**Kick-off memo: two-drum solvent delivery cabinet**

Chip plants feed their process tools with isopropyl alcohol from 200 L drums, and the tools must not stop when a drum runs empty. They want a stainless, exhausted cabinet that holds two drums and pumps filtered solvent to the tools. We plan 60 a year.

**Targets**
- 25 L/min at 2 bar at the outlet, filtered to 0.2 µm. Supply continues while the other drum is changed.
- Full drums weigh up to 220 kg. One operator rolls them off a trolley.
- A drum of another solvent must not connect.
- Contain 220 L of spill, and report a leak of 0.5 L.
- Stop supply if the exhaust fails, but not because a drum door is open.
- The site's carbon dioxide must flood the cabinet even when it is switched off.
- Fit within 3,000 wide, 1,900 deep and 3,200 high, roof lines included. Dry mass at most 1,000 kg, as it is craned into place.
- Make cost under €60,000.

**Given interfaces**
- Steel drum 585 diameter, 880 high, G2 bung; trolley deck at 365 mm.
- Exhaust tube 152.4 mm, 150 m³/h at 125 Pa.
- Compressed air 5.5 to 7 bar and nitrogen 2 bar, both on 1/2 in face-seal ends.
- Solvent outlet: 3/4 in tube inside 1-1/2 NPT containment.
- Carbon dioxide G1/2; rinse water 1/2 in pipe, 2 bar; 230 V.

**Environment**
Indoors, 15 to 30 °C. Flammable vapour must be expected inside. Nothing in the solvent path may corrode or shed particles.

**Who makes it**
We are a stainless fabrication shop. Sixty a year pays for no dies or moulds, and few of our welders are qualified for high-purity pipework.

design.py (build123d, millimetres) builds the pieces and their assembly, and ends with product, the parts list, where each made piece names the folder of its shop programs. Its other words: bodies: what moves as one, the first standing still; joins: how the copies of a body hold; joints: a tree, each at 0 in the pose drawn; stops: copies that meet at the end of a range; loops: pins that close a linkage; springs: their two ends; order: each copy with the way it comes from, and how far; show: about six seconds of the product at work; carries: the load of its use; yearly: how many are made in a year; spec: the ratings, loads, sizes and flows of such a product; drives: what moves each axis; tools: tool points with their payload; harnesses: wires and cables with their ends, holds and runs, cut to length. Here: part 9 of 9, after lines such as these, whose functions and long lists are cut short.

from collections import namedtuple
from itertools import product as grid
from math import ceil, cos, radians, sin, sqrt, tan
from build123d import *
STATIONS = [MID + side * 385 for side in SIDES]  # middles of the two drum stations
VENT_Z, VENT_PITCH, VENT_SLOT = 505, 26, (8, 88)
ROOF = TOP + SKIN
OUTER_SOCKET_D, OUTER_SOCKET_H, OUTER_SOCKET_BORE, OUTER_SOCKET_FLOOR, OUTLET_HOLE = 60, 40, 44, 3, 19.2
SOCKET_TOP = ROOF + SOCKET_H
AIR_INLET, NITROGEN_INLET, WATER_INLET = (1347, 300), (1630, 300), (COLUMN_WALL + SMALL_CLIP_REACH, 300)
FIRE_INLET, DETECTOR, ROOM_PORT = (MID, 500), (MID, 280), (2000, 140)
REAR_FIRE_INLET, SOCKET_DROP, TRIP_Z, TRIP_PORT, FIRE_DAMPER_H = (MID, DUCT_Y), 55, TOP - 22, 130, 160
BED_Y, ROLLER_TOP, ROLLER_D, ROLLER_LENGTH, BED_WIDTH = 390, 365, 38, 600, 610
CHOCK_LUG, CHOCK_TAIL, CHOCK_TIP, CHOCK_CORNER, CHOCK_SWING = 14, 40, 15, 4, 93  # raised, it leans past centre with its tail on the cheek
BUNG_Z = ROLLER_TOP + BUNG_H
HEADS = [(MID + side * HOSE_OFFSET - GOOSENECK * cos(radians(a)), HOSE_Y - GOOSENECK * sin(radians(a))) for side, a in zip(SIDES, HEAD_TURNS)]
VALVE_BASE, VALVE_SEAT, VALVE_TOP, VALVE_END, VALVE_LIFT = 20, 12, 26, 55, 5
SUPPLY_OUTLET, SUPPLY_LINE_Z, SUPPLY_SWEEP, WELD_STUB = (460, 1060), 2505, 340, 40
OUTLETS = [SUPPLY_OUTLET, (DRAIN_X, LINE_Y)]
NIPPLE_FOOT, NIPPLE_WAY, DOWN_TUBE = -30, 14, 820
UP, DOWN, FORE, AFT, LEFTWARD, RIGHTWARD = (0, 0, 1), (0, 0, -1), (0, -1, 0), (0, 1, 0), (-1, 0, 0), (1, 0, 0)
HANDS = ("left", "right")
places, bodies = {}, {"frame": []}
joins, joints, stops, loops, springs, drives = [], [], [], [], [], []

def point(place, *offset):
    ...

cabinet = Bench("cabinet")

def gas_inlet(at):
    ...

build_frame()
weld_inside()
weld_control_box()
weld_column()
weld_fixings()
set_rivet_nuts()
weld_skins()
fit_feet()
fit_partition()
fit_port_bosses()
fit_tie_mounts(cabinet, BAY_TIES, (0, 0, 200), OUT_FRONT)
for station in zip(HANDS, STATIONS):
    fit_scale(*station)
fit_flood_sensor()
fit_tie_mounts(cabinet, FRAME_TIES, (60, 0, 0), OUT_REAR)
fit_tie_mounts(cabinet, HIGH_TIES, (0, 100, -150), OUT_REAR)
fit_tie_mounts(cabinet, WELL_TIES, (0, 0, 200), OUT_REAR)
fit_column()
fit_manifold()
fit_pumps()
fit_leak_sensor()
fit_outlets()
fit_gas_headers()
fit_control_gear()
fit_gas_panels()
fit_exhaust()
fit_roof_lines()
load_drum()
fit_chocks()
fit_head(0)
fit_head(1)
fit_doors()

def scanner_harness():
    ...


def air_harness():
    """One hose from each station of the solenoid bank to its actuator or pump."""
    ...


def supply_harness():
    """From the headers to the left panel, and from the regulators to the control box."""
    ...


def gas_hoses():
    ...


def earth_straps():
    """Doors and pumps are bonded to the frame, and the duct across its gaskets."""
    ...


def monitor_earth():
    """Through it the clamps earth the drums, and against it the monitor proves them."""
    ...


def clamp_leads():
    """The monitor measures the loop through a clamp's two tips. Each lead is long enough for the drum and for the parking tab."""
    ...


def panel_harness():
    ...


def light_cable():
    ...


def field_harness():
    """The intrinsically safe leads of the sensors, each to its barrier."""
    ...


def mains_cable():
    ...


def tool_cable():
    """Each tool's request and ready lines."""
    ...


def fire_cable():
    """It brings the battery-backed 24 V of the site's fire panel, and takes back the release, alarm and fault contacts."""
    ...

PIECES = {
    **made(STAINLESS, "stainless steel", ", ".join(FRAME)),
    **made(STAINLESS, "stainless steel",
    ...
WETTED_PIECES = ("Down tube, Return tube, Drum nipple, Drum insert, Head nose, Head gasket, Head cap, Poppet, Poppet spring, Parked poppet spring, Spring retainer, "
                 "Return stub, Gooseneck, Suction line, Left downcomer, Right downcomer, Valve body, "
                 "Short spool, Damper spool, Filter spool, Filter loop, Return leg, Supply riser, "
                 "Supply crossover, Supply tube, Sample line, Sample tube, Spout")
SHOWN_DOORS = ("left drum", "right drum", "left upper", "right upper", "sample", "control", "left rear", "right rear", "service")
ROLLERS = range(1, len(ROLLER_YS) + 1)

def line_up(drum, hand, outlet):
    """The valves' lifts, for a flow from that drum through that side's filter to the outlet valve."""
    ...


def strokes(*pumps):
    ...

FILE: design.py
product = {
    "name": "Dual-drum solvent delivery cabinet",
    "yearly": 60,
    "pieces": PIECES,
    "bodies": bodies,
    "joins": joins,
    "joints": joints,
    "stops": stops,
    "loops": loops,
    "springs": springs,
    "drives": drives,
    "tools": [{"on": f"Bed plate-{k}", "at": [x, BED_Y, ROLLER_TOP], "payload_kg": 250} for k, x in enumerate(STATIONS, 1)],
    "harnesses": [harness.listed() for harness in (mains_cable(), panel_harness(), light_cable(), field_harness(), tool_cable(), fire_cable(), scanner_harness(),
                                                   *clamp_leads(), monitor_earth(), *earth_straps(), air_harness(), supply_harness(), *gas_hoses())],
    "order": cabinet.steps,
    "carries": [{"on": [f"Roller-{len(ROLLERS) * station + k}" for k in ROLLERS], "newtons": 2450} for station in range(2)],
    "show": [
        {"light": True, "move": {f"{name} latch": 90 for name in SHOWN_DOORS} | {f"{hand} shutter": VENT_PITCH / 2 for hand in HANDS}, "seconds": 0.5},
        {"move": {f"{name} door": 90 if name == "sample" else 105 for name in SHOWN_DOORS}, "seconds": 1.6},
        {"move": line_up("left", "left", "left return valve"), "seconds": 0.3},
        *strokes("left pump"),
        {"move": line_up("left", "left", "supply valve"), "seconds": 0.3},
        *strokes("left pump"),
        {"move": line_up("left", "right", "supply valve"), "seconds": 0.3},
        *strokes("right pump", "drain pump"),
        {"move": {"damper": 60, "fire damper": 90, "sample valve": 90, "left pump inlet": 90, "left pump outlet": 90, "right drum valve": VALVE_LIFT,
                  "right chock": CHOCK_SWING, **{f"right roller {k}": 360 for k in ROLLERS}}, "seconds": 0.7},
    ],
    "spec": {
        "size": [2634, 1680, 2870],  # over feet, handles, duct and roof lines
        "grams": 780000,
        "volts": 230, "watts": 150, "bar": 6, "range_c": [15, 30], "meets": ["isopropyl alcohol"],
        "wetted": [f"{name}-{k + 1}" for name in WETTED_PIECES.split(", ") for k in range(len(places[name]))],
        "mates": [
            *[[f"Face seal end-{k}", "face seal 1/2 male", point(gas_inlet(at)), AFT] for k, at in enumerate((AIR_INLET, NITROGEN_INLET), 1)],
            *[[f"Containment socket-{k}", "NPT 1-1/2", [*at, ROOF + OUTER_SOCKET_H], UP] for k, at in enumerate(OUTLETS, 1)],
            ["Roof socket-7", "G1/2", [*FIRE_INLET, SOCKET_TOP], UP],
            ["Through socket-1", "G1/2", [*REAR_FIRE_INLET, SOCKET_TOP], UP],
            ["Drum insert-1", "G2", [*HEADS[0], BUNG_Z], DOWN],
        ],
        "loads": [{"in": "Valve body-9", "bar": 6}, {"in": "Supply riser-1", "bar": 6}],
        "flows": [{"of": "isopropyl alcohol", "bar": 2.8, "in": [*HEADS[0], BUNG_Z + NIPPLE_FOOT - DOWN_TUBE + 5], "out": [WELD_STUB / 2, SUPPLY_OUTLET[1], SUPPLY_LINE_Z], "bore": 12,
                   "open": line_up("left", "left", "supply valve"), "shut": {"supply valve": 0}}],
    },
}
